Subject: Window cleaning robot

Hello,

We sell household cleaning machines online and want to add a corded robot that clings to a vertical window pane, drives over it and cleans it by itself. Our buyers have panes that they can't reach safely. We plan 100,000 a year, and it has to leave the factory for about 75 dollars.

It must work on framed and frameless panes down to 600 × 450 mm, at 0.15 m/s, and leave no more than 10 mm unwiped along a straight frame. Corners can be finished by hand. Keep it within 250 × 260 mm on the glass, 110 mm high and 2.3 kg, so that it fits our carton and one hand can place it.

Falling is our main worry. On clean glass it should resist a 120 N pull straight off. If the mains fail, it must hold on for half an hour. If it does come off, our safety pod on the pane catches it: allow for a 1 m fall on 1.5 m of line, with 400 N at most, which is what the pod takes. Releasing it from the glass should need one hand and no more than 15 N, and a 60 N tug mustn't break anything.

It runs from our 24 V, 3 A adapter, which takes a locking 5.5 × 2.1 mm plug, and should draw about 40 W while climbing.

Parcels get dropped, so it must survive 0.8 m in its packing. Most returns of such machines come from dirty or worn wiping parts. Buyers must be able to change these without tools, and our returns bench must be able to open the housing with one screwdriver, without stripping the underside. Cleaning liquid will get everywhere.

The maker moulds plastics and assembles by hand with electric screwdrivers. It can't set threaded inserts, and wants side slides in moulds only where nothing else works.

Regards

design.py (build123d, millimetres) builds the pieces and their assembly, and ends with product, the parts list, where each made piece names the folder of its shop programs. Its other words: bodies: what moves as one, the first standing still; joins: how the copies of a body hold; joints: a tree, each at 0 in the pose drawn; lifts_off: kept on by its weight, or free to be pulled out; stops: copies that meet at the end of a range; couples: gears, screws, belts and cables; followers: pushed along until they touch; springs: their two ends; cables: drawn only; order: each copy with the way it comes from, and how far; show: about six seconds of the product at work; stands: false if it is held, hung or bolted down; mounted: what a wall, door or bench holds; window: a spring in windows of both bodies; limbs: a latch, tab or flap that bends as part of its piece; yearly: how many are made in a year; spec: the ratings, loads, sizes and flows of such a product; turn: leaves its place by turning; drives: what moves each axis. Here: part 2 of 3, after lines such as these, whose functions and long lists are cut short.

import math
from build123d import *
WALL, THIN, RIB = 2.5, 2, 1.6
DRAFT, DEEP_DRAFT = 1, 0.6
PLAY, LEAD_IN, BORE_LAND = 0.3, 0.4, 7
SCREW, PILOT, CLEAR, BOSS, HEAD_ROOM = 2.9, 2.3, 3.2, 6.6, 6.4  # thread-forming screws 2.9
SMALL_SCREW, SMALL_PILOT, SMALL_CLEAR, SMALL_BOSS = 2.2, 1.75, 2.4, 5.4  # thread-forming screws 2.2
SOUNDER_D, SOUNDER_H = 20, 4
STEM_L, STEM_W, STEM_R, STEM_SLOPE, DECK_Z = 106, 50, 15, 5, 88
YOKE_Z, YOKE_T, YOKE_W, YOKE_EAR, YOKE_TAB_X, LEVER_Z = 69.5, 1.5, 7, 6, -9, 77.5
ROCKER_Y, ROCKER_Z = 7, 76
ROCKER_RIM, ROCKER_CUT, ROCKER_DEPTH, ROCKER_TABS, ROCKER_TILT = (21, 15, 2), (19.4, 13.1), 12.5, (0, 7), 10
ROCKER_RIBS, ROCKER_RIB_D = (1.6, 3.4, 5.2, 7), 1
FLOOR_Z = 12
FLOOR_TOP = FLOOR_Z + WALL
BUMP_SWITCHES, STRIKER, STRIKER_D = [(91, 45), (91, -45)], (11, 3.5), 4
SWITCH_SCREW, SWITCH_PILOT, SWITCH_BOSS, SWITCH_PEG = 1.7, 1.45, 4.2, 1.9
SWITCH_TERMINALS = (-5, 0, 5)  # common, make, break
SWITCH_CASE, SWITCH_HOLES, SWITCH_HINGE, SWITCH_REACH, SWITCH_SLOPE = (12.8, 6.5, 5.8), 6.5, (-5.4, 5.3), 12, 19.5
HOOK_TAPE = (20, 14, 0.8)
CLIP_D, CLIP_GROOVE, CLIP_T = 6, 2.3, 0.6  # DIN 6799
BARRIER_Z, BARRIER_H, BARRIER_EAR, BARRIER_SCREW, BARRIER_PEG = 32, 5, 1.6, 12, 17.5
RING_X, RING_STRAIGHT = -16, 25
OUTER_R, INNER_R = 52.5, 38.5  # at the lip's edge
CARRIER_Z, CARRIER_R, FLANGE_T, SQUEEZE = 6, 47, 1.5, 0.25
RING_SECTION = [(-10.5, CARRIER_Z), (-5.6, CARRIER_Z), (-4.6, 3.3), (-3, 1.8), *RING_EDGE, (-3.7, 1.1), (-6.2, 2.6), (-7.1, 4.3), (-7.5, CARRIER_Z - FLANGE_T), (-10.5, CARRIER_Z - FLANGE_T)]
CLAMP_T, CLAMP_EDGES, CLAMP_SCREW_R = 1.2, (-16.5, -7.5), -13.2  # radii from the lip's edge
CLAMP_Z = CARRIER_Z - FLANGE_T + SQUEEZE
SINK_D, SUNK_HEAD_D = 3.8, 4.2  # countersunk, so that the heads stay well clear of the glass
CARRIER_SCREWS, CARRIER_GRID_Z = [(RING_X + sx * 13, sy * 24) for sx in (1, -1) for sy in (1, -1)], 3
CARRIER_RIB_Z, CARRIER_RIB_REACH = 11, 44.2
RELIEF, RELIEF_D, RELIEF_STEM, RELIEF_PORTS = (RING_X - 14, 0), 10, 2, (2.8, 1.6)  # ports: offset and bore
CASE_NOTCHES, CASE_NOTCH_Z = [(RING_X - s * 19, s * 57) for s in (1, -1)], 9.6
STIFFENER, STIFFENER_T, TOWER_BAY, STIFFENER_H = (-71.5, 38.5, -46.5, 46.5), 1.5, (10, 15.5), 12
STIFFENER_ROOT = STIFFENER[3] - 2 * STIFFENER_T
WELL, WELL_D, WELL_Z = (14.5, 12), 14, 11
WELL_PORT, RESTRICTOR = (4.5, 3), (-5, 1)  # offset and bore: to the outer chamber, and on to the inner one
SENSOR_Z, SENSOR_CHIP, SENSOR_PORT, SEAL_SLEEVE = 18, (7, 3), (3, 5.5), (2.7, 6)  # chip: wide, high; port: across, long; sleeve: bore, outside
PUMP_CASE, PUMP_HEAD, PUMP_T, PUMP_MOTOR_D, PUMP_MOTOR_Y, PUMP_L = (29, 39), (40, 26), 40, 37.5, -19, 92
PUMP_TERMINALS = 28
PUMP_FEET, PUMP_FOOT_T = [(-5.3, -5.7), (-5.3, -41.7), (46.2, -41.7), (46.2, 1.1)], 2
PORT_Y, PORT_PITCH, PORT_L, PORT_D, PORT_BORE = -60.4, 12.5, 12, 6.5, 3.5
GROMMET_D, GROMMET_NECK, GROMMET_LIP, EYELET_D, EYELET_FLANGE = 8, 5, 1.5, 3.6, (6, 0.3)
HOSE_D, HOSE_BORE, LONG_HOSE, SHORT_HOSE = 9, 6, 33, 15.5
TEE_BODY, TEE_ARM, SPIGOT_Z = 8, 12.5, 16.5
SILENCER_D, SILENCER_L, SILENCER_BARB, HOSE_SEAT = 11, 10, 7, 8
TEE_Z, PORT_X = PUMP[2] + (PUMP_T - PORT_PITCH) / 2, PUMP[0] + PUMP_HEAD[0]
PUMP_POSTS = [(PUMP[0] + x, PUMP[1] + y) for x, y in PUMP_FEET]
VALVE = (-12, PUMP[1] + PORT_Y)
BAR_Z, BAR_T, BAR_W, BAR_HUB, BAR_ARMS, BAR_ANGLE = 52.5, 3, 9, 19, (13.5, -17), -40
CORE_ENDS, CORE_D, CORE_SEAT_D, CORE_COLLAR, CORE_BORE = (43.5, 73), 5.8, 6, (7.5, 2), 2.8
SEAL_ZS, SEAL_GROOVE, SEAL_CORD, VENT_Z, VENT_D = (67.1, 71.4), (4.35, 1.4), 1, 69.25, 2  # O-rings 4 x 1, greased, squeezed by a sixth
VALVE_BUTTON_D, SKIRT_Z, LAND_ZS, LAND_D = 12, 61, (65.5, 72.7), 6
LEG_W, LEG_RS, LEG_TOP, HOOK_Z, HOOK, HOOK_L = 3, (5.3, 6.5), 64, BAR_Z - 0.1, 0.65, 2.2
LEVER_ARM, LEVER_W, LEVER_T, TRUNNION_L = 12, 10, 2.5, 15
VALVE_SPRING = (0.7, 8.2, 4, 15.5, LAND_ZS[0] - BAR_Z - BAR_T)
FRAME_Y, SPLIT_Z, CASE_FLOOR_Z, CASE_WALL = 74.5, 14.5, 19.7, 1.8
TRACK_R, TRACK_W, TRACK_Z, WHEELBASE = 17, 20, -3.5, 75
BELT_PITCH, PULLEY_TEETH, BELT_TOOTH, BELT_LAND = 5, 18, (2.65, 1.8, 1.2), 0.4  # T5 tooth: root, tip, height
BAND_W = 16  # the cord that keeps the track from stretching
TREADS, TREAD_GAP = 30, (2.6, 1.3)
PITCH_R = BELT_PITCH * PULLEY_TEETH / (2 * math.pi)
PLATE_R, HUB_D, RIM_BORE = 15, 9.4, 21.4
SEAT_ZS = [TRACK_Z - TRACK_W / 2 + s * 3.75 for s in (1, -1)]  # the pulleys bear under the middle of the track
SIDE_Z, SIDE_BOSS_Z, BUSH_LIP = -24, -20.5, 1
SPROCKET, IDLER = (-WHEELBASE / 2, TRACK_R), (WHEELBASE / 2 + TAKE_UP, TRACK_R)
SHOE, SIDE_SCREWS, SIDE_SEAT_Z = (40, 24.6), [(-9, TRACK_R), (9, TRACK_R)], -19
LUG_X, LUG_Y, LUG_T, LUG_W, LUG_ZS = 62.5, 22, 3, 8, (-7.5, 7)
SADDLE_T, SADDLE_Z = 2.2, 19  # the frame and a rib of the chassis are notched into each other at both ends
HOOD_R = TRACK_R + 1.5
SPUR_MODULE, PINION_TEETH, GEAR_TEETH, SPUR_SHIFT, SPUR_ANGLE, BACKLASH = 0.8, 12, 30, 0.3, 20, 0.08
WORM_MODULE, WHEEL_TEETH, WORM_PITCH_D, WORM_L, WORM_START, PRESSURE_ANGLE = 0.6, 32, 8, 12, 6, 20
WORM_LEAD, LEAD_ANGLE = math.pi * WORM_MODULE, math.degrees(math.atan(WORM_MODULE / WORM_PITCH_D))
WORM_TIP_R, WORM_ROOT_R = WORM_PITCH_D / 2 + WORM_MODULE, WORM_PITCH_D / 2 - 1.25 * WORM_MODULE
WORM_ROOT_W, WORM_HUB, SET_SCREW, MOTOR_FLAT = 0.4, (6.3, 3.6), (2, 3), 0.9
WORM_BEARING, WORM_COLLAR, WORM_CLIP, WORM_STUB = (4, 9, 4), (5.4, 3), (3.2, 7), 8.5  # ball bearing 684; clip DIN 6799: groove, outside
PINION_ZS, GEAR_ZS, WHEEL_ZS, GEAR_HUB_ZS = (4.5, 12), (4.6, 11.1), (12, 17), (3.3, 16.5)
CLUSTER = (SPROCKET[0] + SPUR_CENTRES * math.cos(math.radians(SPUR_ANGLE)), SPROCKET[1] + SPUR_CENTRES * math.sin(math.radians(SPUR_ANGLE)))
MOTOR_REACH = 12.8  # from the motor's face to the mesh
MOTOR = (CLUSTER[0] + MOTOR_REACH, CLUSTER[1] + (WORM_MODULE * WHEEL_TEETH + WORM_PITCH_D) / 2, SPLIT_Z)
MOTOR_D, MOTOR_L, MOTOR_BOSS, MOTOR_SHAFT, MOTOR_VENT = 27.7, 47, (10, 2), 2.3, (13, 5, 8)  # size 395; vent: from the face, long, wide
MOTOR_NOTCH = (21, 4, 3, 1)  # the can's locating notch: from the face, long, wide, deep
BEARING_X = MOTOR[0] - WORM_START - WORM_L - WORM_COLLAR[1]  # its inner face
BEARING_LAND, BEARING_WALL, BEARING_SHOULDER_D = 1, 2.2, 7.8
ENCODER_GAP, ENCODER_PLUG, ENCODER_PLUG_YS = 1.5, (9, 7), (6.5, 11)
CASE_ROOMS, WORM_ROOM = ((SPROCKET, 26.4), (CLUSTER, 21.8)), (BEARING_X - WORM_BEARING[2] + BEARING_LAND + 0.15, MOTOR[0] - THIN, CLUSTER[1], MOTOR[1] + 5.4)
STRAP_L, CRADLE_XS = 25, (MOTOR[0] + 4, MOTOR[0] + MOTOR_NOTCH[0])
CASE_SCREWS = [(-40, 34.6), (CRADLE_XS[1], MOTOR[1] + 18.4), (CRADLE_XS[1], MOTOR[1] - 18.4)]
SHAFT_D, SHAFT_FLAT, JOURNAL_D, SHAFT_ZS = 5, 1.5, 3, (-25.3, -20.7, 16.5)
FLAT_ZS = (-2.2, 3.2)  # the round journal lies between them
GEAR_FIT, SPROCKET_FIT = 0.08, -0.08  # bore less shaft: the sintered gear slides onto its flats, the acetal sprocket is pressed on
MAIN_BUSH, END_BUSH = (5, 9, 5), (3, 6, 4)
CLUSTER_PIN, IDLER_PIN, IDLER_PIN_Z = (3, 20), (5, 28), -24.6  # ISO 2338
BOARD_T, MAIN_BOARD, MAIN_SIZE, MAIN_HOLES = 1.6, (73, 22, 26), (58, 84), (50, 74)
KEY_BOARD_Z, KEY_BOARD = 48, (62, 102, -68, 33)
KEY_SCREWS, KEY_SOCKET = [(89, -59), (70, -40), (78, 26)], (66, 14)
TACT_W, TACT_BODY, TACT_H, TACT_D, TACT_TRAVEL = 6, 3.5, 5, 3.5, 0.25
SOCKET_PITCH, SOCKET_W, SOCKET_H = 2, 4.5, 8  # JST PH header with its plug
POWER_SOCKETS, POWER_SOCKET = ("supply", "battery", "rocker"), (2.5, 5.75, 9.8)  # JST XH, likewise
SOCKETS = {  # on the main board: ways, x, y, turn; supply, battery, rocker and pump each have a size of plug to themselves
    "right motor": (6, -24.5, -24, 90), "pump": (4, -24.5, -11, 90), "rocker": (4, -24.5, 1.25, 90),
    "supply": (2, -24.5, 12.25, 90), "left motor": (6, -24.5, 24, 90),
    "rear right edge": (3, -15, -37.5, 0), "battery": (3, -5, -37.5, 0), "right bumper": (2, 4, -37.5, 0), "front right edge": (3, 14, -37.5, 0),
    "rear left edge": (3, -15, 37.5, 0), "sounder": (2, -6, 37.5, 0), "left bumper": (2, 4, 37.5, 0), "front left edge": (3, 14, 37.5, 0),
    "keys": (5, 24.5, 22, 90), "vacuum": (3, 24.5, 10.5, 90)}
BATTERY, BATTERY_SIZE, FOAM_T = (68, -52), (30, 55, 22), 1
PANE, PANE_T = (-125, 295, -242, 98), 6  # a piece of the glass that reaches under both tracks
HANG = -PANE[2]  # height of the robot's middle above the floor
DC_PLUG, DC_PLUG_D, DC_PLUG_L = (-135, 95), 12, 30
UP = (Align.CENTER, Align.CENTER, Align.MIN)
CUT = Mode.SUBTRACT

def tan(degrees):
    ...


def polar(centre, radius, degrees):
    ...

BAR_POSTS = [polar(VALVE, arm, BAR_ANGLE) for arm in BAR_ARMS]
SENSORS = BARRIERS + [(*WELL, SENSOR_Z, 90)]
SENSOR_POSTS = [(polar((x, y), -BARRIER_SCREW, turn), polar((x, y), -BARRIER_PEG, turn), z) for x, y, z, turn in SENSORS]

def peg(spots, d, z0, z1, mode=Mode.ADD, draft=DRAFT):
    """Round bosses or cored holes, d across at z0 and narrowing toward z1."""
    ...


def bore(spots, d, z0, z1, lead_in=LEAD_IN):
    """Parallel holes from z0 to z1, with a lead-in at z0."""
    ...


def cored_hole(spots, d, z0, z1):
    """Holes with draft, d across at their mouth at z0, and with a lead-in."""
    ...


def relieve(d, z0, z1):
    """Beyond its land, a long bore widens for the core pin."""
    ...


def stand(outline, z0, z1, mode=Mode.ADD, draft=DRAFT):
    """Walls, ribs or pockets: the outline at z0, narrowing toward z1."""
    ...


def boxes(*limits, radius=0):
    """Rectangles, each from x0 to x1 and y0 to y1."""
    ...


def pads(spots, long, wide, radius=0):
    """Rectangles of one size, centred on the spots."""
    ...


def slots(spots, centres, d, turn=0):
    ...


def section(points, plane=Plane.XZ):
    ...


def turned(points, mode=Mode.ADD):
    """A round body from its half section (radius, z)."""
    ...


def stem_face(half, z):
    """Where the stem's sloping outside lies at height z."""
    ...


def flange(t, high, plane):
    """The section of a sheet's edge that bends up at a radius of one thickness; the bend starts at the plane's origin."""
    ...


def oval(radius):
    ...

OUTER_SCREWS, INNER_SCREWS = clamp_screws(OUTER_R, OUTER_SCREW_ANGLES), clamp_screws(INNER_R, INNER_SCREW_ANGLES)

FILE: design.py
def make_ring_carrier():
    """The pump empties the inner chamber; the outer one hangs on it by a restrictor, so that a leak there can't drop the robot."""
    top, screws = CARRIER_Z + THIN, OUTER_SCREWS + INNER_SCREWS
    grid_x, grid_y = CARRIER_SCREWS[0][0] - RING_X, CARRIER_SCREWS[0][1]
    grid = [(RING_X - grid_x, RING_X + grid_x, y - RIB / 2, y + RIB / 2) for y in (-grid_y, -grid_y / 3, grid_y / 3, grid_y)]
    with BuildPart() as carrier:
        stand(oval(CARRIER_R - 0.5), top, FLOOR_Z)
        stand(oval(CARRIER_R - 0.5 - RIB), FLOOR_Z, top, CUT)
        stand(pads(CASE_NOTCHES, 18, 9), FLOOR_Z, CASE_NOTCH_Z, CUT)
        stand(oval(CARRIER_R), CARRIER_Z, top, draft=0)
        stand(pads([(RING_X + s * (grid_x + CARRIER_RIB_REACH) / 2, y) for s in (1, -1) for y in (grid_y, -grid_y)], CARRIER_RIB_REACH - grid_x, RIB), top, CARRIER_RIB_Z)
        stand(boxes(*grid), CARRIER_Z, CARRIER_GRID_Z, draft=0)
        stand(pads([(RING_X, 0)], RIB, 2 * grid_y), CARRIER_Z, CARRIER_GRID_Z, draft=0)
        peg(screws, SMALL_BOSS - 0.4, top, FLOOR_Z)
        peg(screws, SMALL_BOSS - 0.4, CARRIER_Z, CLAMP_Z)
        cored_hole(screws, SMALL_PILOT, CLAMP_Z, FLOOR_Z - 1.2)
        peg(CARRIER_SCREWS, BOSS, top, FLOOR_Z)
        peg(CARRIER_SCREWS, BOSS, CARRIER_Z, CARRIER_GRID_Z)
        cored_hole(CARRIER_SCREWS, PILOT, FLOOR_Z, CARRIER_GRID_Z + 1.3)
        peg([WELL], WELL_D + 2 * THIN, top, WELL_Z)
        peg([WELL], WELL_D, WELL_Z, top, CUT)
        for offset, d in (WELL_PORT, RESTRICTOR):
            bore([(WELL[0] + offset, WELL[1])], d, top, CARRIER_Z, 0)
        bore([RELIEF], RELIEF_STEM, top, CARRIER_Z, 0)
        bore([(RELIEF[0], RELIEF[1] + s * RELIEF_PORTS[0]) for s in (1, -1)], RELIEF_PORTS[1], top, CARRIER_Z, 0)
        peg([VALVE], PORT_D + 0.2, top, SPIGOT_Z)
        chamfer(carrier.edges().group_by(Axis.Z)[-1], LEAD_IN)
        bore([VALVE], PORT_BORE, CARRIER_Z, SPIGOT_Z, 0)
    return carrier.part


def stiffener_outline(half):
    """The plate seen flat, out to that half width; corner by corner: x, y, radius."""
    (x0, x1, _, y1), (deep, wide) = STIFFENER, TOWER_BAY
    left = [(x1, y1 - wide, 2), (x1 - deep, y1 - wide, 4), (x1 - deep, half, 0), (x0, half, 0)]
    return [(x, -y, radius) for x, y, radius in reversed(left)] + left


STIFFENER_HOLES = {CLEAR: CARRIER_SCREWS, GROMMET_D + 1: PUMP_POSTS[2:], BOSS + 2: BAR_POSTS, HOSE_D + 2: [VALVE]}
STIFFENER_SLOT = (SENSOR_POSTS[-1][1], WELL, WELL_D + 1)  # from, to, width


def stiffener_plate(half):
    start, end, wide = STIFFENER_SLOT
    with BuildSketch(mode=Mode.PRIVATE) as outline:
        Polygon(*[corner[:2] for corner in stiffener_outline(half)], align=None)
        for x, y, radius in stiffener_outline(half):
            if radius:
                fillet(outline.vertices().sort_by_distance((x, y, 0))[0], radius)
        for d, spots in STIFFENER_HOLES.items():
            with Locations(*spots):
                Circle(d / 2, mode=CUT)
        add(slots([(end[0], (start[1] + end[1]) / 2)], end[1] - start[1], wide, 90), mode=CUT)
    return outline.sketch


def make_floor_stiffener():
    """A channel that carries the rings' pull, 172 N at the relief valve's 16 kPa, to the bulkhead and the rear ribs; the rings sink 0.7 against the tracks."""
    x0, x1 = STIFFENER[0], STIFFENER[1] - TOWER_BAY[0]
    with BuildPart() as channel:
        extrude(stiffener_plate(STIFFENER_ROOT), STIFFENER_T)
        for side, x in ((1, x0), (-1, x1)):
            extrude(flange(STIFFENER_T, STIFFENER_H, Plane((x, side * STIFFENER_ROOT, 0), x_dir=(0, side, 0), z_dir=(side, 0, 0))), x1 - x0, dir=(side, 0, 0))
    return channel.part


def suction_ring(lip_r):
    """A flange and a soft, cupped lip, which follows the glass; a PTFE anti-friction coat, sprayed on after moulding, lets it slide (friction 0.12)."""
    with BuildPart() as ring:
        for side in (1, -1):
            plane = Plane((RING_X, side * RING_STRAIGHT / 2, 0), x_dir=(side, 0, 0), z_dir=(0, -side, 0))
            lip = section([(lip_r + r, z) for r, z in RING_SECTION], plane)
            revolve(lip, Axis(plane.origin, (0, 0, 1)), 180)
            extrude(lip, RING_STRAIGHT, dir=(0, -side, 0))
    return ring.part


def make_outer_ring():
    return suction_ring(OUTER_R)


def make_inner_ring():
    return suction_ring(INNER_R)


def ring_clamp(lip_r, screws):
    with BuildPart() as clamp:
        with BuildSketch():
            add(oval(lip_r + CLAMP_EDGES[1]))
            add(oval(lip_r + CLAMP_EDGES[0]), mode=CUT)
            with Locations(*screws):
                Circle(SMALL_CLEAR / 2, mode=CUT)
        extrude(amount=CLAMP_T)
        peg(screws, SINK_D, CLAMP_T, CLAMP_T - (SINK_D - SMALL_CLEAR) / 2 - 0.1, CUT, 45)
    return clamp.part


def make_outer_clamp():
    return ring_clamp(OUTER_R, OUTER_SCREWS)


def make_inner_clamp():
    return ring_clamp(INNER_R, INNER_SCREWS)


def make_sensor_seal():
    """Shuts the well over the outer chamber; its sleeve grips the port of the vacuum sensor."""
    r, top, foot, (inside, outside) = WELL_D / 2, FLOOR_Z + SQUEEZE, WELL_Z - 1, [d / 2 for d in SEAL_SLEEVE]
    with BuildPart() as seal:
        turned([(inside, foot), (r - 0.3, foot), (r + 0.15, WELL_Z), (r + THIN, WELL_Z), (r + THIN, top), (outside + 0.5, top), (outside, FLOOR_TOP), (inside + LEAD_IN, FLOOR_TOP), (inside, FLOOR_TOP - LEAD_IN)])
    return seal.part


def hose(length):
    with BuildPart() as tube:
        Cylinder(HOSE_D / 2, length, align=UP)
        Cylinder(HOSE_BORE / 2, length, align=UP, mode=CUT)
    return tube.part


def make_pump_hose():
    return hose(LONG_HOSE)


def make_short_hose():
    return hose(SHORT_HOSE)


LEG_SLOT_RS = (LEG_RS[0] - HOOK - 0.15, LEG_RS[1] + 0.15)  # room for a leg to bend in while its hook passes
LEG_SLOTS = [(0, s * sum(LEG_SLOT_RS) / 2) for s in (1, -1)]


def make_valve_bar():
    with BuildPart() as bar:
        with BuildSketch(Plane.XY.offset(BAR_Z)):
            add(slots([(sum(BAR_ARMS) / 2, 0)], BAR_ARMS[0] - BAR_ARMS[1], BAR_W))
            Circle(BAR_HUB / 2)
            add(pads(LEG_SLOTS, LEG_W + PLAY, LEG_SLOT_RS[1] - LEG_SLOT_RS[0]), mode=CUT)
            with Locations(*[(arm, 0) for arm in BAR_ARMS]):
                Circle(CLEAR / 2, mode=CUT)
        extrude(amount=BAR_T, taper=0)
        stand(pads(LEG_SLOTS, LEG_W + PLAY, LEG_SLOT_RS[1] - LEG_SLOT_RS[0]), BAR_Z + BAR_T - LEAD_IN, BAR_Z + BAR_T, CUT, -35)
        bore([(0, 0)], CORE_SEAT_D - 0.08, BAR_Z, BAR_Z + BAR_T, 0.3)
    return bar.part


def valve_core_section():
    """From the closed top down to the hose barb, without the seal grooves."""
    (foot, top), r, seat, (collar_d, collar_h) = CORE_ENDS, CORE_D / 2, CORE_SEAT_D / 2, CORE_COLLAR
    return [(r - 0.3, top), (r, top - 0.3), (r, BAR_Z + BAR_T + 0.6), (seat, BAR_Z + BAR_T), (seat, BAR_Z), (collar_d / 2, BAR_Z), (collar_d / 2, BAR_Z - collar_h),
            (PORT_D / 2, BAR_Z - collar_h), (PORT_D / 2, foot + 2), (PORT_D / 2 - 0.5, foot)]


def make_valve_core():
    (foot, top), (root_d, wide) = CORE_ENDS, SEAL_GROOVE
    with BuildPart() as core:
        turned([(0, top), *valve_core_section(), (0, foot)])
        for z in SEAL_ZS:
            turned([(root_d / 2, z - wide / 2), (CORE_D, z - wide / 2), (CORE_D, z + wide / 2), (root_d / 2, z + wide / 2)], CUT)
        turned([(0, foot), (CORE_BORE / 2, foot), (CORE_BORE / 2, VENT_Z + 1), (0, VENT_Z + 1 + CORE_BORE / 2 / tan(59))], CUT)
        with Locations(Location((0, 0, VENT_Z), (0, 90, 0))):
            Cylinder(VENT_D / 2, 2 * CORE_D, mode=CUT)
    return core.part


def make_valve_button():
    """Pushed down, its land leaves the upper O-ring, and air falls in through the open top. Its legs hook under the bar, so the land never leaves the lower one."""
    r, land, pocket, vent = VALVE_BUTTON_D / 2, LAND_D / 2, VALVE_SPRING[1] / 2 + 0.2, LAND_D / 2 + 0.8
    (inside, outside), tip = LEG_RS, HOOK_Z - HOOK_L
    with BuildPart() as leg:
        extrude(section([(inside - 0.1, LEG_TOP), (outside - 0.15, LEG_TOP), (outside, HOOK_Z), (outside + HOOK, HOOK_Z), (outside + HOOK - 0.02, HOOK_Z - 0.4), (outside - 0.4, tip), (inside + 0.05, tip)], Plane.YZ),
                LEG_W, both=True)
        stand(pads([(0, 0)], LEG_W + 0.2, 2 * VALVE_BUTTON_D), LEG_TOP, tip, Mode.INTERSECT, DEEP_DRAFT)
    with BuildPart() as button:
        turned([(pocket + 0.1, SKIRT_Z), (r, SKIRT_Z), (r - 0.15, LAND_ZS[1] - 1), (r - 0.7, LAND_ZS[1] - 1), (r - 0.8, LEVER_Z), (vent + 0.1, LEVER_Z), (vent, LAND_ZS[1] + 0.5),
                (land, LAND_ZS[1]), (land, LAND_ZS[0] + 0.3), (land + 0.3, LAND_ZS[0]), (pocket, LAND_ZS[0])])
        with PolarLocations(0, 2):
            add(leg.part)
    return button.part


def make_valve_lever():
    with BuildPart() as lever:
        with BuildSketch(Plane.YZ):
            Rectangle(2 * LEVER_ARM + LEVER_T, LEVER_T)
            with Locations((LEVER_ARM, -LEVER_T / 2), (-LEVER_ARM, -LEVER_T / 2)):
                Circle(LEVER_T / 2)
        extrude(amount=LEVER_W / 2, both=True, taper=0)
        Cylinder(LEVER_T / 2 - 0.05, TRUNNION_L, rotation=(0, 90, 0))
    return lever.part


# Track modules


def gear_outline(module, teeth, shift, first):
    """Involute teeth, the first of them at that angle."""
    pitch, alpha = module * teeth / 2, math.radians(PRESSURE_ANGLE)
    base, tip, root = pitch * math.cos(alpha), pitch + module * (1 + shift), pitch - module * (1.25 - shift)
    thick = module * (math.pi / 2 + 2 * shift * math.tan(alpha)) - BACKLASH

    def flank(r, middle, side):
        roll = math.acos(min(base / r, 1))
        return polar((0, 0), r, middle + side * math.degrees(thick / 2 / pitch + math.tan(alpha) - alpha - math.tan(roll) + roll))

    start = max(base, root + 0.2)
    with BuildSketch(mode=Mode.PRIVATE) as sketch:
        with BuildLine():
            for middle in (first + k * 360 / teeth for k in range(teeth)):
                for side in (-1, 1):
                    Line(flank(root, middle, side), flank(start, middle, side))
                    ThreePointArc(*[flank(r, middle, side) for r in (start, (start + tip) / 2, tip)])
                Line(flank(tip, middle, -1), flank(tip, middle, 1))
                Line(flank(root, middle, 1), flank(root, middle + 360 / teeth, -1))
        make_face()
    return sketch.sketch


def d_bore(z0, z1, fit):
    """A seat on the drive shaft and its two flats."""
    with BuildSketch(Plane.XY.offset(z0), mode=Mode.PRIVATE) as seat:
        Circle((SHAFT_D + fit) / 2)
        Rectangle(2 * SHAFT_D, 2 * SHAFT_FLAT + fit, mode=Mode.INTERSECT)
    extrude(seat.sketch, z1 - z0, mode=CUT)


def make_output_gear():
    """Driven by the shaft's flats, and trapped between the main bush and the gear cover."""
    with BuildPart() as gear:
        stand(gear_outline(SPUR_MODULE, GEAR_TEETH, -SPUR_SHIFT, SPUR_ANGLE), *GEAR_ZS, draft=0)
        peg([(0, 0)], HUB_D, *GEAR_HUB_ZS, draft=0)
        d_bore(*GEAR_HUB_ZS, GEAR_FIT)
        peg([(0, 0)], SHAFT_D + 2 * LEAD_IN, GEAR_HUB_ZS[0], GEAR_HUB_ZS[0] + LEAD_IN, CUT, 45)
    return gear.part


def make_cluster_gear():
    """Worm wheel and pinion in one; the wheel's teeth are a right-hand helix of the worm's lead angle."""
    (low, high), hub = WHEEL_ZS, CLUSTER_PIN[0] + 3.6
    twist = math.degrees((high - low) * tan(LEAD_ANGLE) / (WORM_MODULE * WHEEL_TEETH / 2))
    teeth = gear_outline(WORM_MODULE, WHEEL_TEETH, 0, 90 + 180 / WHEEL_TEETH - twist / 2).moved(Pos(0, 0, low))
    with BuildPart() as gear:
        add(Solid.extrude_linear_with_rotation(teeth.face(), (0, 0, low), (0, 0, high - low), twist))
        peg([(0, 0)], WORM_MODULE * (WHEEL_TEETH - 8), high, low + THIN, CUT)
        peg([(0, 0)], hub, low + THIN, high + 0.3)
        stand(gear_outline(SPUR_MODULE, PINION_TEETH, SPUR_SHIFT, SPUR_ANGLE + 180 + 180 / PINION_TEETH), *PINION_ZS, draft=0)
        peg([(0, 0)], hub, PINION_ZS[0], GEAR_HUB_ZS[0])
        bore([(0, 0)], CLUSTER_PIN[0] + 0.15, GEAR_HUB_ZS[0], high + 0.3)
        relieve(CLUSTER_PIN[0] + 0.15, high - BORE_LAND, GEAR_HUB_ZS[0])
    return gear.part


BEARING_SEAT = WORM_L + WORM_COLLAR[1]
CLIP_SEAT = BEARING_SEAT + WORM_BEARING[2]


def worm_stub_section():
    """From its tip to the worm, without the clip's groove."""
    r, collar, tip = WORM_BEARING[0] / 2, WORM_COLLAR[0] / 2, WORM_L + WORM_STUB
    return [(r - 0.3, tip), (r, tip - 0.3), (r, BEARING_SEAT), (collar, BEARING_SEAT), (collar, WORM_L)]


def make_worm():
    """One start, right hand; its lead angle of 4.3 degrees holds the robot without power. A ball bearing on its stub takes the thrust both ways."""
    over = WORM_TIP_R + 0.2
    wide = WORM_ROOT_W / 2 + (over - WORM_ROOT_R) * tan(PRESSURE_ANGLE)
    with BuildPart() as turn:
        with BuildLine() as path:
            Helix(WORM_LEAD, WORM_LEAD, WORM_ROOT_R)
        sweep(section([(WORM_ROOT_R, -WORM_ROOT_W / 2), (over, -wide), (over, wide), (WORM_ROOT_R, WORM_ROOT_W / 2)]), path.line, is_frenet=True)
    with BuildPart() as worm:
        Cylinder(WORM_TIP_R, WORM_L, align=UP, rotation=(0, 0, 45))
        for k in range(-1, math.ceil(WORM_L / WORM_LEAD) + 1):
            add(turn.part.moved(Pos(0, 0, k * WORM_LEAD)), mode=CUT)
        peg([(0, 0)], WORM_HUB[0], 0, -WORM_HUB[1], draft=0)
        turned([(0, WORM_L), *reversed(worm_stub_section()), (0, WORM_L + WORM_STUB)])
        turned([(WORM_CLIP[0] / 2, CLIP_SEAT), (WORM_TIP_R, CLIP_SEAT), (WORM_TIP_R, CLIP_SEAT + CLIP_T + 0.05), (WORM_CLIP[0] / 2, CLIP_SEAT + CLIP_T + 0.05)], CUT)
        bore([(0, 0)], MOTOR_SHAFT, -WORM_HUB[1], WORM_L + WORM_STUB, 0)
        with Locations(Location((0, 0, -WORM_HUB[1] / 2), (0, 90, 0))):
            Cylinder(SET_SCREW[0] / 2, WORM_HUB[0], align=UP, mode=CUT)  # M2
    return worm.part


def make_drive_shaft():
    (tip, shoulder, end), r, journal = SHAFT_ZS, SHAFT_D / 2, JOURNAL_D / 2 - 0.02
    with BuildPart() as shaft:
        turned([(0, tip), (journal - 0.3, tip), (journal, tip + 0.3), (journal, shoulder), (r - 0.3, shoulder), (r, shoulder + 0.3), (r, end - 0.3), (r - 0.3, end), (0, end)])
        for z0, z1 in ((tip, FLAT_ZS[0]), (FLAT_ZS[1], end)):
            stand(boxes((-SHAFT_D, SHAFT_D, SHAFT_FLAT, SHAFT_D), (-SHAFT_D, SHAFT_D, -SHAFT_D, -SHAFT_FLAT)), z0, z1, CUT, 0)
    return shaft.part


def pulley():
    """Toothed rim, flange, web, and hub with a lead-in to its seat, which sprocket and idler share."""
    root, tip, high = BELT_TOOTH
    outside, top, end = PITCH_R - BELT_LAND + TRACK_W / 2 * tan(DEEP_DRAFT), TRACK_Z + 0.2, TRACK_Z - TRACK_W  # T5 x 18 is 27.85 across, at the middle of the face
    middle = (top + end) / 2
    with BuildSketch(mode=Mode.PRIVATE) as rim:
        Circle(outside)
        with PolarLocations(outside, PULLEY_TEETH, 90):
            Polygon((0.2, -root / 2 - 0.25), (0.2, root / 2 + 0.25), (-high - 0.2, tip / 2 + 0.1), (-high - 0.2, -tip / 2 - 0.1), align=None, mode=CUT)
    stand(rim.sketch, top, end, draft=DEEP_DRAFT)
    peg([(0, 0)], 2 * PLATE_R, top, top + 1, draft=0)
    peg([(0, 0)], RIM_BORE, top + 1, middle + THIN / 2, CUT)
    peg([(0, 0)], RIM_BORE, end, middle - THIN / 2, CUT)
    for z in (top + 1, SIDE_BOSS_Z + PLAY):
        peg([(0, 0)], HUB_D, middle, z)
    for z, out in zip(SEAT_ZS, (top + 1, SIDE_Z)):
        relieve(SHAFT_D + 2 * PLAY, z, out)
    peg([(0, 0)], SHAFT_D + 2 * PLAY, SEAT_ZS[0], SEAT_ZS[0] - 1.5, CUT, 45)


def make_sprocket():
    with BuildPart() as sprocket:
        pulley()
        d_bore(SIDE_Z, 0, SPROCKET_FIT)
    return sprocket.part


def make_idler():
    with BuildPart() as idler:
        pulley()
        bore([(0, 0)], IDLER_PIN[0] + 0.15, 0, SIDE_Z, 0)
    return idler.part


def along_track(count):
    """Places at even steps round the pitch line, each with its y outward; the first lies on top of the sprocket."""
    half, places = WHEELBASE + math.pi * PITCH_R, []
    for k in range(count):
        lower, run = divmod(k * 2 * half / count, half)
        turn = -math.degrees(max(run - WHEELBASE, 0) / PITCH_R)
        places.append(Rot(0, 0, 180 * lower) * Pos(min(run, WHEELBASE) - WHEELBASE / 2, 0) * Rot(0, 0, turn) * Pos(0, PITCH_R))
    return places


def make_track_cord():
    """An endless woven band on the pitch line, which is bought; it lies on the lands of the mould's core."""
    with BuildPart() as band:
        with BuildSketch(Plane.XY.offset((TRACK_W - BAND_W) / 2)):
            SlotCenterToCenter(WHEELBASE, 2 * (PITCH_R + BELT_LAND))
            SlotCenterToCenter(WHEELBASE, 2 * (PITCH_R - BELT_LAND), mode=CUT)
        extrude(amount=BAND_W)
    return band.part


def make_track():
    root, tip, high = BELT_TOOTH
    teeth, back = round(2 * WHEELBASE / BELT_PITCH) + PULLEY_TEETH, TRACK_R - PITCH_R
    flank = [(root / 2 - 0.15, 0), (root / 2 - 0.1, -BELT_LAND - 0.4), (tip / 2, -BELT_LAND - high)]
    with BuildPart() as track:
        with BuildSketch():
            SlotCenterToCenter(WHEELBASE, 2 * TRACK_R)
            SlotCenterToCenter(WHEELBASE, 2 * (PITCH_R - BELT_LAND), mode=CUT)
            with Locations(*along_track(teeth)):
                Polygon(*[(-x, y) for x, y in flank], *reversed(flank), align=None)
            with Locations(*along_track(TREADS)):
                add(pads([(0, back)], TREAD_GAP[0], 2 * TREAD_GAP[1]), mode=CUT)
        extrude(amount=TRACK_W)
        add(make_track_cord(), mode=CUT)
    return track.part


def gear_case(z0, z1, grow, mode):
    """The room round the gears, or with grow its outside."""
    for centre, d in CASE_ROOMS:
        peg([centre], d + 2 * grow, z0, z1, mode, DEEP_DRAFT)
    x0, x1, y0, y1 = WORM_ROOM
    stand(boxes((x0 - grow, x1 + grow, y0, y1 + grow), radius=1 + grow), z0, z1, mode, DEEP_DRAFT)


def case_ear():
    return slots([(CASE_SCREWS[0][0], CASE_SCREWS[0][1] - 2)], 4, SMALL_BOSS, 90)


def motor_bed(d, x0, x1, mode=CUT):
    with Locations(Location((x0, *MOTOR[1:]), (0, 90, 0))):
        Cylinder(d / 2, x1 - x0, align=UP, mode=mode)


def bearing_walls(z0, z1):
    """Two thin walls across the worm's room, each with half a seat for one edge of the ball bearing."""
    inner, outer, y, top = BEARING_X - BEARING_LAND, BEARING_X - WORM_BEARING[2] + BEARING_LAND, MOTOR[1], WORM_ROOM[3] + 1
    stand(section([(inner, y - 6.4), (inner + BEARING_WALL, y - 5.1), (inner + BEARING_WALL, top), (inner, top)], Plane.XY), z0, z1, draft=DEEP_DRAFT)
    stand(boxes((outer - BEARING_WALL - 0.2, outer - 0.3, y - 5.6, top)), z0, z1, draft=DEEP_DRAFT)
    motor_bed(WORM_BEARING[1] + 0.1, BEARING_X - WORM_BEARING[2] - 0.05, BEARING_X + 0.05)
    motor_bed(BEARING_SHOULDER_D, outer - BEARING_WALL - 0.5, inner + BEARING_WALL + 0.3)


def vent_windows(mode=Mode.ADD):
    """Openings in both flanks of the motor's strap."""
    stand(pads([(MOTOR[0] + MOTOR_VENT[0], MOTOR[1])], MOTOR_VENT[1] + 2, 2 * MOTOR_D), SPLIT_Z, SPLIT_Z + MOTOR_VENT[2] / 2 + 0.5, mode, 3)

def make_track_frame():
    reach, low = LUG_X + LUG_W / 2, LUG_Y - 5
    cradle = CASE_SCREWS[1][1] - CASE_SCREWS[2][1]
    with BuildPart() as hood:  # keeps the track's spray from the electrics
        stand(slots([(0, TRACK_R)], WHEELBASE, 2 * (HOOD_R + THIN)), -THIN, SIDE_Z, draft=DEEP_DRAFT)
        stand(slots([(0, TRACK_R)], WHEELBASE, 2 * HOOD_R), SIDE_Z, -THIN, CUT, DEEP_DRAFT)
        stand(boxes((-reach, reach, LUG_Y + 1, 2 * (HOOD_R + THIN))), -THIN, SIDE_Z, Mode.INTERSECT, DEEP_DRAFT)
    with BuildPart() as frame:
        # inboard: the gear case and the motor's cradle
        gear_case(0, SPLIT_Z, CASE_WALL, Mode.ADD)
        stand(pads([(x, MOTOR[1]) for x in CRADLE_XS], THIN, cradle), 0, SPLIT_Z, draft=DEEP_DRAFT)
        peg(CASE_SCREWS[1:], SMALL_BOSS, 0, SPLIT_Z, draft=DEEP_DRAFT)
        stand(case_ear(), 0, SPLIT_Z, draft=DEEP_DRAFT)
        gear_case(SPLIT_Z, 0, 0.15, CUT)
        motor_bed(MOTOR_BOSS[0] + 0.1, MOTOR[0] - 2 * THIN, MOTOR[0])
        motor_bed(MOTOR_D, MOTOR[0], MOTOR[0] + MOTOR_L)
        stand(pads([(CRADLE_XS[1], MOTOR[1])], THIN + 1, MOTOR_NOTCH[2] - PLAY), 0, SPLIT_Z - MOTOR_D / 2 + MOTOR_NOTCH[3] - 0.2, draft=0)  # keys the motor by its notch
        bearing_walls(0, SPLIT_Z)
        peg([SPROCKET], MAIN_BUSH[1] + 4, 0, MAIN_BUSH[2] - THIN)
        peg([CLUSTER], CLUSTER_PIN[0] + 4, 0, MAIN_BUSH[2] - THIN)
        peg([IDLER], IDLER_PIN[0] + 4, 0, IDLER_PIN_Z + IDLER_PIN[1] + RIB)
        with BuildSketch(Plane.XY.offset(-THIN)):
            add(slots([(0, TRACK_R)], WHEELBASE, 2 * (HOOD_R + THIN)))
            add(boxes((-reach, reach, -TRACK_R, low)), mode=CUT)
            add(slots([(0, TRACK_R)], WHEELBASE, 2 * PLATE_R))
            add(boxes((-reach, reach, low, LUG_Y + 2 * LUG_T), radius=1))
            add(boxes((CASE_SCREWS[0][0] - 4, 0, low, WORM_ROOM[3] + CASE_WALL + 0.5), (MOTOR[0], CRADLE_XS[1] + 4, low, CASE_SCREWS[1][1] + 3), radius=3))
        extrude(amount=THIN)
        # outboard: the hood, the shoe that backs the track, and the posts of the side plate; on both sides: the feet
        add(hood.part)
        stand(pads([(0, TRACK_R)], *SHOE, 5), -THIN, SIDE_Z, draft=DEEP_DRAFT)
        stand(pads([(0, TRACK_R)], SHOE[0] - 3.4, SHOE[1] - 3.4, 3.3), SIDE_Z, -THIN, CUT, DEEP_DRAFT)
        peg(SIDE_SCREWS, BOSS, -THIN, SIDE_SEAT_Z, draft=DEEP_DRAFT)
        for z, root, out in zip(LUG_ZS, (-THIN, 0), (-1, 1)):
            stand(pads([(s * LUG_X, LUG_Y + LUG_T / 2) for s in (1, -1)], LUG_W, LUG_T + 0.2), root, z + 4.5 * out, draft=DEEP_DRAFT)
            with BuildSketch(Plane.XZ.offset(-LUG_Y - LUG_T / 2)):
                with Locations((LUG_X, z), (-LUG_X, z)):
                    Circle(CLEAR / 2)
                    Polygon(*[(-CLEAR / 2, 0), (-CLEAR / 2 - 0.1, 6 * out), (CLEAR / 2 + 0.1, 6 * out), (CLEAR / 2, 0)][::-out], align=None)
            extrude(amount=LUG_T, both=True, mode=CUT)
        with BuildSketch():
            with Locations((LUG_X, SADDLE_Z + 0.2), (-LUG_X, SADDLE_Z + 0.2)):
                Polygon((SADDLE_T / 2, 0), (-SADDLE_T / 2, 0), (-SADDLE_T / 2, -1), (-SADDLE_T / 2 - 1, -3), (SADDLE_T / 2 + 1, -3), (SADDLE_T / 2, -1), align=None)
        extrude(amount=-THIN, mode=CUT)
        cored_hole(CASE_SCREWS, SMALL_PILOT, SPLIT_Z, 0)
        cored_hole(SIDE_SCREWS, PILOT, SIDE_SEAT_Z, -THIN)
        bore([SPROCKET], MAIN_BUSH[1] - 0.09, MAIN_BUSH[2] - THIN, -THIN)  # gear and sprocket keep the bush in
        bore([CLUSTER], CLUSTER_PIN[0] - 0.03, MAIN_BUSH[2] - THIN, 0)
        bore([IDLER], IDLER_PIN[0] - 0.04, -THIN, IDLER_PIN_Z + IDLER_PIN[1])
    return frame.part


def make_gear_cover():
    top, outside = CASE_FLOOR_Z + CASE_WALL, MOTOR_D + 2 * THIN
    x0, x1 = WORM_ROOM[1], MOTOR[0] + STRAP_L
    with BuildPart() as bed:
        motor_bed(MOTOR_D, x0, MOTOR[0] + MOTOR_L, Mode.ADD)
        stand(boxes((MOTOR[0] - 0.2, MOTOR[0] + MOTOR_L, MOTOR[1] - outside, MOTOR[1] + outside)), SPLIT_Z, SPLIT_Z + outside, Mode.INTERSECT, DEEP_DRAFT)
    with BuildPart() as cover:
        motor_bed(outside, x0, x1, Mode.ADD)  # the strap over the motor
        stand(boxes((x0, x1, MOTOR[1] - outside, MOTOR[1] + outside)), SPLIT_Z, SPLIT_Z + outside, Mode.INTERSECT, DEEP_DRAFT)
        gear_case(SPLIT_Z, top, CASE_WALL - 0.1, Mode.ADD)
        stand(slots([(CRADLE_XS[1], MOTOR[1])], CASE_SCREWS[1][1] - CASE_SCREWS[2][1], SMALL_BOSS, 90), SPLIT_Z, SPLIT_Z + THIN, draft=0)
        stand(case_ear(), SPLIT_Z, SPLIT_Z + THIN, draft=0)
        gear_case(SPLIT_Z, CASE_FLOOR_Z, 0.15, CUT)
        motor_bed(MOTOR_BOSS[0] + 0.1, MOTOR[0] - 2 * THIN, MOTOR[0])
        add(bed.part, mode=CUT)
        vent_windows(CUT)
        bearing_walls(CASE_FLOOR_Z + 0.5, SPLIT_Z)
        peg([SPROCKET], SHAFT_D + 2, CASE_FLOOR_Z, SHAFT_ZS[2] + PLAY)  # thrust face for shaft and gear
        peg([SPROCKET], SHAFT_D - 1.6, SHAFT_ZS[2] + PLAY, CASE_FLOOR_Z, CUT)
        peg([CLUSTER], CLUSTER_PIN[0] + 3.6, CASE_FLOOR_Z, WHEEL_ZS[1] + 0.6)
        bore([CLUSTER], CLUSTER_PIN[0] + 0.1, WHEEL_ZS[1] + 0.6, CLUSTER_PIN[1] + 0.2)
        bore(CASE_SCREWS, SMALL_CLEAR, SPLIT_Z, SPLIT_Z + THIN, 0)
    return cover.part


def make_side_plate():
    outside = SIDE_Z - THIN
    with BuildPart() as plate:
        stand(slots([(0, TRACK_R)], WHEELBASE, 2 * PLATE_R), outside, SIDE_Z, draft=0)
        peg([SPROCKET, IDLER], HUB_D + 0.4, SIDE_Z, SIDE_BOSS_Z)
        peg(SIDE_SCREWS, HEAD_ROOM + 3.4, SIDE_Z, SIDE_SEAT_Z)
        peg(SIDE_SCREWS, HEAD_ROOM, outside, SIDE_SEAT_Z - THIN, CUT)
        bore(SIDE_SCREWS, CLEAR, SIDE_SEAT_Z - THIN, SIDE_SEAT_Z, 0)
        bore([SPROCKET], END_BUSH[1] - 0.06, SIDE_BOSS_Z, outside + BUSH_LIP)  # lip and shaft keep the bush in
        bore([SPROCKET], JOURNAL_D + 1, outside + BUSH_LIP, outside, 0)
        bore([IDLER], IDLER_PIN[0] + 0.1, SIDE_BOSS_Z, IDLER_PIN_Z - 0.2)
    return plate.part


# Circuit boards


def make_main_board():
    """Lacquered on both faces once its parts are soldered, with the headers masked."""
    with BuildPart() as board:
        with BuildSketch():
            RectangleRounded(*MAIN_SIZE, 2)
            with GridLocations(*MAIN_HOLES, 2, 2):
                Circle(SMALL_CLEAR / 2, mode=CUT)
        extrude(amount=BOARD_T)
    return board.part


def make_key_board():
    """Lacquered like the main board, with header and push switch masked."""
    with BuildPart() as board:
        with BuildSketch():
            add(boxes(KEY_BOARD, radius=2))
            with Locations(*KEY_SCREWS):
                Circle(SMALL_CLEAR / 2, mode=CUT)
        extrude(amount=BOARD_T)
    return board.part


# Bought parts


def cross_recess(d, z0, z1):
    for long, wide in ((0.9 * d, 0.2 * d), (0.2 * d, 0.9 * d)):
        stand(pads([(0, 0)], long, wide), z0, z1, CUT, 0)


def tapping_screw(d, length):
    head, high, r = 1.9 * d, 0.83 * d, d / 2
    with BuildPart() as screw:
        turned([(0, -length), (0.1 * d, -length), (r, 0.8 * d - length), (r, 0), (head / 2, 0), (head / 2, 0.58 * high), (0.33 * head, high), (0, high)])
        cross_recess(d, high, high / 2)
    return screw.part


def make_screw():
    return tapping_screw(SCREW, 9.5)


def make_small_screw():
    return tapping_screw(SMALL_SCREW, 6.5)


def make_long_screw():
    return tapping_screw(SCREW, 11)


def make_switch_screw():
    return tapping_screw(SWITCH_SCREW, 9.5)


def make_gearbox_screw():
    return tapping_screw(SMALL_SCREW, 9.5)


def make_clamp_screw():
    d, length, head = SMALL_SCREW, 6.5, SUNK_HEAD_D / 2
    with BuildPart() as screw:
        turned([(0, -length), (0.1 * d, -length), (d / 2, 0.8 * d - length), (d / 2, d / 2 - head), (head, 0), (0, 0)])
        cross_recess(d, 0, -0.4 * d)
    return screw.part


def make_set_screw():
    d, length = SET_SCREW
    with BuildPart() as screw:
        turned([(0, 0), (d / 2, 0), (d / 2, 0.4 - length), (d / 2 - 0.4, -length), (0, -length)])
        with BuildSketch():
            RegularPolygon(0.45, 6, major_radius=False)
        extrude(amount=-0.6 * d, mode=CUT)
    return screw.part


def dowel(d, length):
    with BuildPart() as pin:
        Cylinder(d / 2, length, align=UP)
        chamfer(pin.edges().filter_by(GeomType.CIRCLE), d / 10)
    return pin.part


def make_cluster_pin():
    return dowel(*CLUSTER_PIN)


def make_idler_pin():
    return dowel(*IDLER_PIN)


def sintered_bush(inside, outside, length):
    with BuildPart() as bush:
        Cylinder(outside / 2, length, align=UP)
        Cylinder(inside / 2 + 0.02, length, align=UP, mode=CUT)
        chamfer(bush.edges().filter_by(GeomType.CIRCLE), 0.3)
    return bush.part


def make_main_bush():
    return sintered_bush(*MAIN_BUSH)


def make_end_bush():
    return sintered_bush(*END_BUSH)


def e_clip(groove, outside):
    with BuildPart() as clip:
        with BuildSketch():
            Circle(outside / 2)
            Circle(groove / 2, mode=CUT)
            Polygon((0, -0.39 * groove), (outside, -0.56 * groove), (outside, 0.56 * groove), (0, 0.39 * groove), align=None, mode=CUT)
        extrude(amount=CLIP_T)
    return clip.part


def make_e_clip():
    return e_clip(CLIP_GROOVE, CLIP_D)


def make_worm_clip():
    return e_clip(*WORM_CLIP)


def make_bearing_inner_ring():
    inside, _, wide = WORM_BEARING
    with BuildPart() as ring:
        turned([(inside / 2, 0), (2.8, 0), (2.8, wide), (inside / 2, wide)])
    return ring.part


def make_bearing_outer_ring():
    """With its balls and shields."""
    _, outside, wide = WORM_BEARING
    with BuildPart() as ring:
        turned([(2.85, 0.3), (3.8, 0.3), (3.8, 0), (outside / 2, 0), (outside / 2, wide), (3.8, wide), (3.8, wide - 0.3), (2.85, wide - 0.3)])
    return ring.part


def make_o_ring():
    with BuildPart() as ring:
        Torus((SEAL_GROOVE[0] + LAND_D) / 4, SEAL_CORD / 2)
    return ring.part


def make_drive_motor():
    """Can, end cap, and the encoder's board with its plug; the shaft points to +z."""
    board = -MOTOR_L - ENCODER_GAP
    with BuildPart() as motor:
        peg([(0, 0)], MOTOR_D, 0, 5.5 - MOTOR_L, draft=0)
        fillet(motor.edges().group_by(Axis.Z)[-1], 0.9)
        peg([(0, 0)], MOTOR_D - 1, 0, -MOTOR_L, draft=0)
        peg([(0, 0)], MOTOR_BOSS[0], MOTOR_BOSS[1], board, draft=0)
        peg([(0, 0)], MOTOR_D - 1, board, board - BOARD_T, draft=0)
        stand(boxes((-ENCODER_PLUG[1], ENCODER_PLUG[1], *ENCODER_PLUG_YS)), board - BOARD_T, board - BOARD_T - ENCODER_PLUG[0], draft=0)
        stand(pads([(-8, -3), (3, -8)], 3, 3), board - BOARD_T, board - BOARD_T - 3, draft=0)  # Hall sensors
        with Locations((0, MOTOR_D / 2, -MOTOR_VENT[0]), (0, -MOTOR_D / 2, -MOTOR_VENT[0])):
            Box(MOTOR_VENT[2], 4, MOTOR_VENT[1], mode=CUT)
        with Locations((-MOTOR_D / 2, 0, -MOTOR_NOTCH[0])):
            Box(2 * MOTOR_NOTCH[3], MOTOR_NOTCH[2], MOTOR_NOTCH[1], mode=CUT)
        bore([(0, 0)], MOTOR_SHAFT + 0.06, MOTOR_BOSS[1], board - BOARD_T, 0)
    return motor.part


def make_drive_rotor():
    disc = -MOTOR_L - ENCODER_GAP - BOARD_T - PLAY
    with BuildPart() as rotor:
        peg([(0, 0)], MOTOR_SHAFT - 0.01, disc, WORM_START + WORM_L, draft=0)
        chamfer(rotor.edges().group_by(Axis.Z)[-1], 0.2)
        stand(boxes((MOTOR_FLAT, MOTOR_SHAFT, -MOTOR_SHAFT, MOTOR_SHAFT)), MOTOR_BOSS[1] + PLAY, WORM_START + WORM_L, CUT, 0)
        peg([(0, 0)], 11, disc, disc - 3, draft=0)  # the encoder's magnet
    return rotor.part


def make_vacuum_pump():
    (case_l, case_w), (head_l, head_w) = PUMP_CASE, PUMP_HEAD
    ports = [Location((head_l, PORT_Y, (PUMP_T + s * PORT_PITCH) / 2), (0, 90, 0)) for s in (1, -1)]
    with BuildPart() as port:
        turned([(PORT_BORE / 2, 0), (PORT_D / 2, 0), (PORT_D / 2, PORT_L - 5), (PORT_D / 2 - 0.5, PORT_L), (PORT_BORE / 2, PORT_L)])
    with BuildPart() as pump:
        stand(boxes((0, case_l, -case_w, 0), (0, head_l, -case_w - head_w, -case_w)), 0, PUMP_T, draft=0)
        stand(boxes((0, head_l + PORT_L, -48, 0)), 0, PUMP_FOOT_T, draft=0)
        stand(pads(PUMP_FEET[:2], 8, 11.4, 2), 0, PUMP_FOOT_T, draft=0)
        stand(pads([(x + 3, y) for x, y in PUMP_FEET[:2]], 6, 11.4), 0, PUMP_FOOT_T, draft=0)
        stand(pads(PUMP_FEET[3:], 11.6, 11.6, 2), 0, PUMP_FOOT_T, draft=0)
        bore(PUMP_FEET, GROMMET_NECK, 0, PUMP_FOOT_T, 0)
        with Locations(Location((case_l, PUMP_MOTOR_Y, PUMP_T / 2), (0, 90, 0))):
            Cylinder(PUMP_MOTOR_D / 2, 38, align=UP)
            Cylinder(PUMP_MOTOR_D / 2 - 0.7, 57, align=UP)
            Cylinder(6.5, 60, align=UP)
            with GridLocations(0, PUMP_TERMINALS, 1, 2):
                Box(3, 0.6, PUMP_L - case_l, align=UP)  # terminals
        with Locations((head_l / 2, -case_w - head_w, PUMP_T / 2)):
            with Locations(*[(0, 0, 4 * k) for k in range(-3, 4)]):
                Box(head_l - 12, 1.6, 2, mode=CUT)  # ribbed lid
        with Locations(*ports):
            add(port.part)
            Cylinder(PORT_BORE / 2, PORT_L, mode=CUT)
    return pump.part


def make_pump_grommet():
    r, neck, inside, top = GROMMET_D / 2, GROMMET_NECK / 2, EYELET_D / 2 - 0.05, PUMP_FOOT_T + GROMMET_LIP
    with BuildPart() as grommet:
        turned([(inside, -GROMMET_LIP), (r, -GROMMET_LIP), (r, 0), (neck, 0), (neck, PUMP_FOOT_T), (r, PUMP_FOOT_T), (r, top), (inside, top)])
    return grommet.part


def make_pump_eyelet():
    """Takes the screw's clamping force past the rubber."""
    (flange_d, flange_t), high = EYELET_FLANGE, PUMP_FOOT_T + 2 * GROMMET_LIP
    with BuildPart() as eyelet:
        turned([(1.5, 0), (flange_d / 2, 0), (flange_d / 2, flange_t), (EYELET_D / 2, flange_t), (EYELET_D / 2, high), (1.5, high)])
    return eyelet.part


def make_relief_valve():
    """An umbrella under the carrier's plate, and a stem with a bead over it."""
    r, stem = RELIEF_D / 2, RELIEF_STEM / 2
    with BuildPart() as umbrella:
        turned([(0, -1.2), (2, -1.1), (r, -0.5), (r, 0), (stem, 0), (stem, THIN), (stem + 0.5, THIN), (stem - 0.3, THIN + 2), (0, THIN + 2)])
    return umbrella.part


def make_silencer():
    """A porous cup on a hose barb; the pump's air leaves by it, and flushes the housing."""
    r, barb, inside = SILENCER_D / 2, PORT_D / 2, PORT_BORE / 2
    with BuildPart() as silencer:
        turned([(inside, -SILENCER_BARB), (barb - 0.5, -SILENCER_BARB), (barb, 2 - SILENCER_BARB), (barb, 0), (r, 0), (r, SILENCER_L - 1), (r - 1, SILENCER_L), (0, SILENCER_L),
                (0, SILENCER_L - THIN), (inside, SILENCER_L - THIN)])
    return silencer.part


def make_hose_tee():
    arms = [Rot(0, turn, 0) for turn in (0, 180, -90)]
    with BuildPart() as arm:
        turned([(0, 0), (TEE_BODY / 2 - 0.1, 0), (TEE_BODY / 2 - 0.1, TEE_BODY / 2), (PORT_D / 2, TEE_BODY / 2), (PORT_D / 2, TEE_ARM - 3), (PORT_D / 2 - 0.5, TEE_ARM), (0, TEE_ARM)])
    with BuildPart() as tee:
        Box(TEE_BODY, TEE_BODY, TEE_BODY)
        with Locations(*arms):
            add(arm.part)
        Cylinder(PORT_BORE / 2, 2 * TEE_ARM, mode=CUT)
        Cylinder(PORT_BORE / 2 - 0.1, TEE_ARM, align=UP, rotation=(0, -90, 0), mode=CUT)
    return tee.part


def sensor_ear():
    stand(boxes((-BARRIER_PEG - 2.5, -8, -3.5, 3.5)), 0, BARRIER_EAR, draft=0)
    bore([(-BARRIER_SCREW, 0)], SMALL_CLEAR, 0, BARRIER_EAR, 0)
    bore([(-BARRIER_PEG, 0)], RIB + 0.2, 0, BARRIER_EAR, 0)


def make_light_barrier():
    """A fork whose beam crosses the origin at half height, and an ear toward -x."""
    with BuildPart() as barrier:
        stand(boxes((-8, 2, -5.5, 5.5), radius=1), 0, BARRIER_H, draft=0)
        stand(boxes((-3.5, 3, -2.5, 2.5)), 0, BARRIER_H, CUT, 0)
        sensor_ear()
    return barrier.part


def make_vacuum_sensor():
    """A potted amplifier, the chip under it with its port, and an ear toward -x."""
    (wide, high), (port_d, port_l) = SENSOR_CHIP, SENSOR_PORT
    with BuildPart() as sensor:
        stand(boxes((-8, 5, -5, 5), radius=1), 0, BARRIER_H, draft=0)
        stand(pads([(0, 0)], wide, wide), 0, -high, draft=0)
        peg([(0, 0)], port_d, -high, -high - port_l, draft=0)
        chamfer(sensor.edges().group_by(Axis.Z)[0], LEAD_IN)
        bore([(0, 0)], 1, -high - port_l, -high, 0)
        sensor_ear()
    return sensor.part


def make_bumper_switch():
    long, high, thick = SWITCH_CASE
    with BuildPart() as case:
        stand(boxes((-long / 2, long / 2, -1.5, high - 1.5)), 0, thick, draft=0)
        bore([(s * SWITCH_HOLES / 2, 0) for s in (1, -1)], 2, 0, thick, 0)
        with Locations((*SWITCH_HINGE, thick / 2)):
            Cylinder(0.65, 3.4, mode=CUT)
        stand(pads([(x, -3.2) for x in SWITCH_TERMINALS], 0.5, 3.5), thick / 2 - 0.6, thick / 2 + 0.6, draft=0)  # terminals
    return case.part


def make_bumper_switch_lever():
    with BuildPart() as lever:
        with Locations(Location((*SWITCH_HINGE, SWITCH_CASE[2] / 2), (0, 0, SWITCH_SLOPE))):
            Cylinder(0.6, 3.2)
            with Locations((SWITCH_REACH / 2, 0, 0)):
                Box(SWITCH_REACH, 0.3, 3.2)
    return lever.part


def make_power_switch():
    long, wide, rim = ROCKER_RIM
    end = ROCKER_CUT[0] / 2 - 0.3
    with BuildPart() as housing:
        stand(pads([(0, 0)], long, wide, 1), 0, rim, draft=0)
        chamfer(housing.edges().group_by(Axis.Z)[-1], 0.5)
        stand(pads([(0, 0)], 2 * end, wide - 2.3), 0, -ROCKER_DEPTH, draft=0)
        for s in (1, -1):  # snap wedges
            extrude(section([(s * end, -THIN + 0.5), (s * (end + 0.8), -THIN - 0.9), (s * end, -8)]), 2.8, both=True)
        stand(pads([(0, 0)], 2 * end - 1.9, wide - 3.7), rim, -4.6, CUT, 0)
        with Locations(Location((0, 0, rim / 2), (90, 0, 0))):
            Cylinder(0.65, wide - 2.8, mode=CUT)
        stand(pads([(x, 0) for x in ROCKER_TABS], 0.8, 4.8), -ROCKER_DEPTH, -ROCKER_DEPTH - 6, draft=0)
    return housing.part


def make_power_rocker():
    r, dip = ROCKER_CUT[0] / 2 - 1.5, 1.3
    with BuildPart() as rocker:
        with BuildSketch(Plane.XZ):
            Circle(r)
            Polygon((0, dip), (-r, dip + r * tan(ROCKER_TILT)), (-r, -2), (r, -2), (r, dip + r * tan(ROCKER_TILT)), align=None, mode=Mode.INTERSECT)
        extrude(amount=ROCKER_RIM[1] / 2 - 2, both=True)
        Cylinder(0.6, ROCKER_RIM[1] - 2.9, rotation=(90, 0, 0))
        with Locations(*[(x, 0, dip + x * tan(ROCKER_TILT)) for x in ROCKER_RIBS]):  # finger ribs
            Cylinder(ROCKER_RIB_D / 2, ROCKER_RIM[1] - 5, rotation=(90, 0, 0))
    return rocker.part


def make_start_switch():
    with BuildPart() as body:
        Box(TACT_W, TACT_W, TACT_BODY, align=UP)
        bore([(0, 0)], TACT_D + 0.2, TACT_BODY, TACT_BODY - 0.8 - TACT_TRAVEL, 0)
    return body.part


def make_start_switch_plunger():
    with BuildPart() as plunger:
        peg([(0, 0)], TACT_D, TACT_BODY - 0.8, TACT_H, draft=0)
    return plunger.part


def make_sounder():
    r = SOUNDER_D / 2
    with BuildPart() as sounder:
        turned([(0, -1), (r - 2, -0.5), (r - 2, 0), (r, 0), (r, -1.2), (r - 1.5, -2.4), (r / 2, -2.4), (r / 2, -SOUNDER_H), (0, -SOUNDER_H)])
    return sounder.part


def connector(ways, pitch=SOCKET_PITCH, wide=SOCKET_W, high=SOCKET_H):
    """A keyed header with its plug pushed home; the wires leave at the top."""
    long = (ways + 1) * pitch - 0.1
    with BuildPart() as plug:
        Box(long, wide, high - 2, align=UP)
        Box(long - 0.8, wide - 1.2, high, align=UP)
        stand(pads([(0, wide / 2)], long - 3.4, 1), 2, high - 2, CUT, 0)
    return plug.part


def make_supply_connector():
    return connector(2, *POWER_SOCKET)


def make_battery_connector():
    return connector(3, *POWER_SOCKET)


def make_rocker_connector():
    return connector(4, *POWER_SOCKET)


def make_connector_2():
    return connector(2)


def make_connector_3():
    return connector(3)


def make_connector_4():
    return connector(4)


def make_connector_5():
    return connector(5)


def make_connector_6():
    return connector(6)


def make_side_connector():
    with BuildPart() as plug:
        stand(boxes((-4, 3.4, -6, 6)), 0, SOCKET_W, draft=0)
        stand(boxes((-6, -4, -5.5, 5.5)), 0.6, SOCKET_W - 0.6, draft=0)
    return plug.part


def make_battery():
    with BuildPart() as pack:
        Box(*BATTERY_SIZE, align=UP)
        fillet(pack.edges(), 2)
    return pack.part


def make_battery_tape():
    with BuildPart() as tape:
        Box(BATTERY_SIZE[0] - 5, BATTERY_SIZE[1] - 10, FOAM_T, align=UP)
    return tape.part


def make_hook_tape():
    with BuildPart() as tape:
        Box(*HOOK_TAPE, align=UP)
    return tape.part


def make_supply_plug():
    r = DC_PLUG_D / 2
    with BuildPart() as plug:  # locking barrel plug 5.5 x 2.1
        turned([(0, 0), (3.6, 0), (4.5, 10), (r, 12), (r, DC_PLUG_L), (2.75, DC_PLUG_L), (2.75, DC_PLUG_L + 9.5), (1.05, DC_PLUG_L + 9.5), (1.05, DC_PLUG_L), (0, DC_PLUG_L)])
    return plug.part


def make_pane():
    with BuildPart() as pane:
        stand(boxes(PANE), 0, -PANE_T, draft=0)
    return pane.part


# Where things stand

ON_PANE = Location((0, 0, HANG), (90, 0, 0))  # the robot heads along x, with its left side up
MODULES = [Pos(RING_X, 0, 0) * Rot(0, 0, turn) * Pos(0, FRAME_Y, 0) * Rot(90, 0, 0) for turn in (0, 180)]  # left, right
TRACK_PLACE, MOTOR_PLACE = Pos(0, TRACK_R, TRACK_Z - TRACK_W), Location(MOTOR, (0, -90, 0))
ROTOR_PLACE = MOTOR_PLACE * Rot(0, 0, 90 - 360 * (MOTOR_REACH - WORM_START) / WORM_LEAD)
WORM_PLACE = ROTOR_PLACE * Pos(0, 0, WORM_START)
SET_SCREW_PLACE = WORM_PLACE * Location((MOTOR_FLAT + SET_SCREW[1], 0, -WORM_HUB[1] / 2), (0, 90, 0))
SENSOR_PLACES = [Location((x, y, z), (0, 0, turn)) for x, y, z, turn in SENSORS]
SWITCH_PLACES = [Pos(*BUMP_SWITCHES[0], FLOOR_TOP + SWITCH_CASE[2]) * Rot(180, 0, -90), Pos(*BUMP_SWITCHES[1], FLOOR_TOP) * Rot(0, 0, -90)]  # both levers point outboard
EXHAUST_PLACE = Location((PORT_X + PORT_L - HOSE_SEAT, VALVE[1], TEE_Z + PORT_PITCH), (0, 90, 0))
ROCKER_PLACE = Location(Plane((stem_face(STEM_W / 2, ROCKER_Z), ROCKER_Y, ROCKER_Z), x_dir=(0, 1, 0), z_dir=(1, 0, tan(STEM_SLOPE))))
VALVE_PLACE = Location((*VALVE, 0), (0, 0, BAR_ANGLE))
SOCKET_PLACES = {name: Pos(*MAIN_BOARD) * Location((x, y, BOARD_T), (0, 0, turn)) for name, (_, x, y, turn) in SOCKETS.items()}
PLUG_PLACE = Location((DC_PLUG[0], PANE[2] + DC_PLUG_D / 2, DC_PLUG[1]), (0, -90, 0))
OVER = (180, 0, 0)


def at(spots, z, turn=(0, 0, 0)):
    return [Location((x, y, z), turn) for x, y in spots]
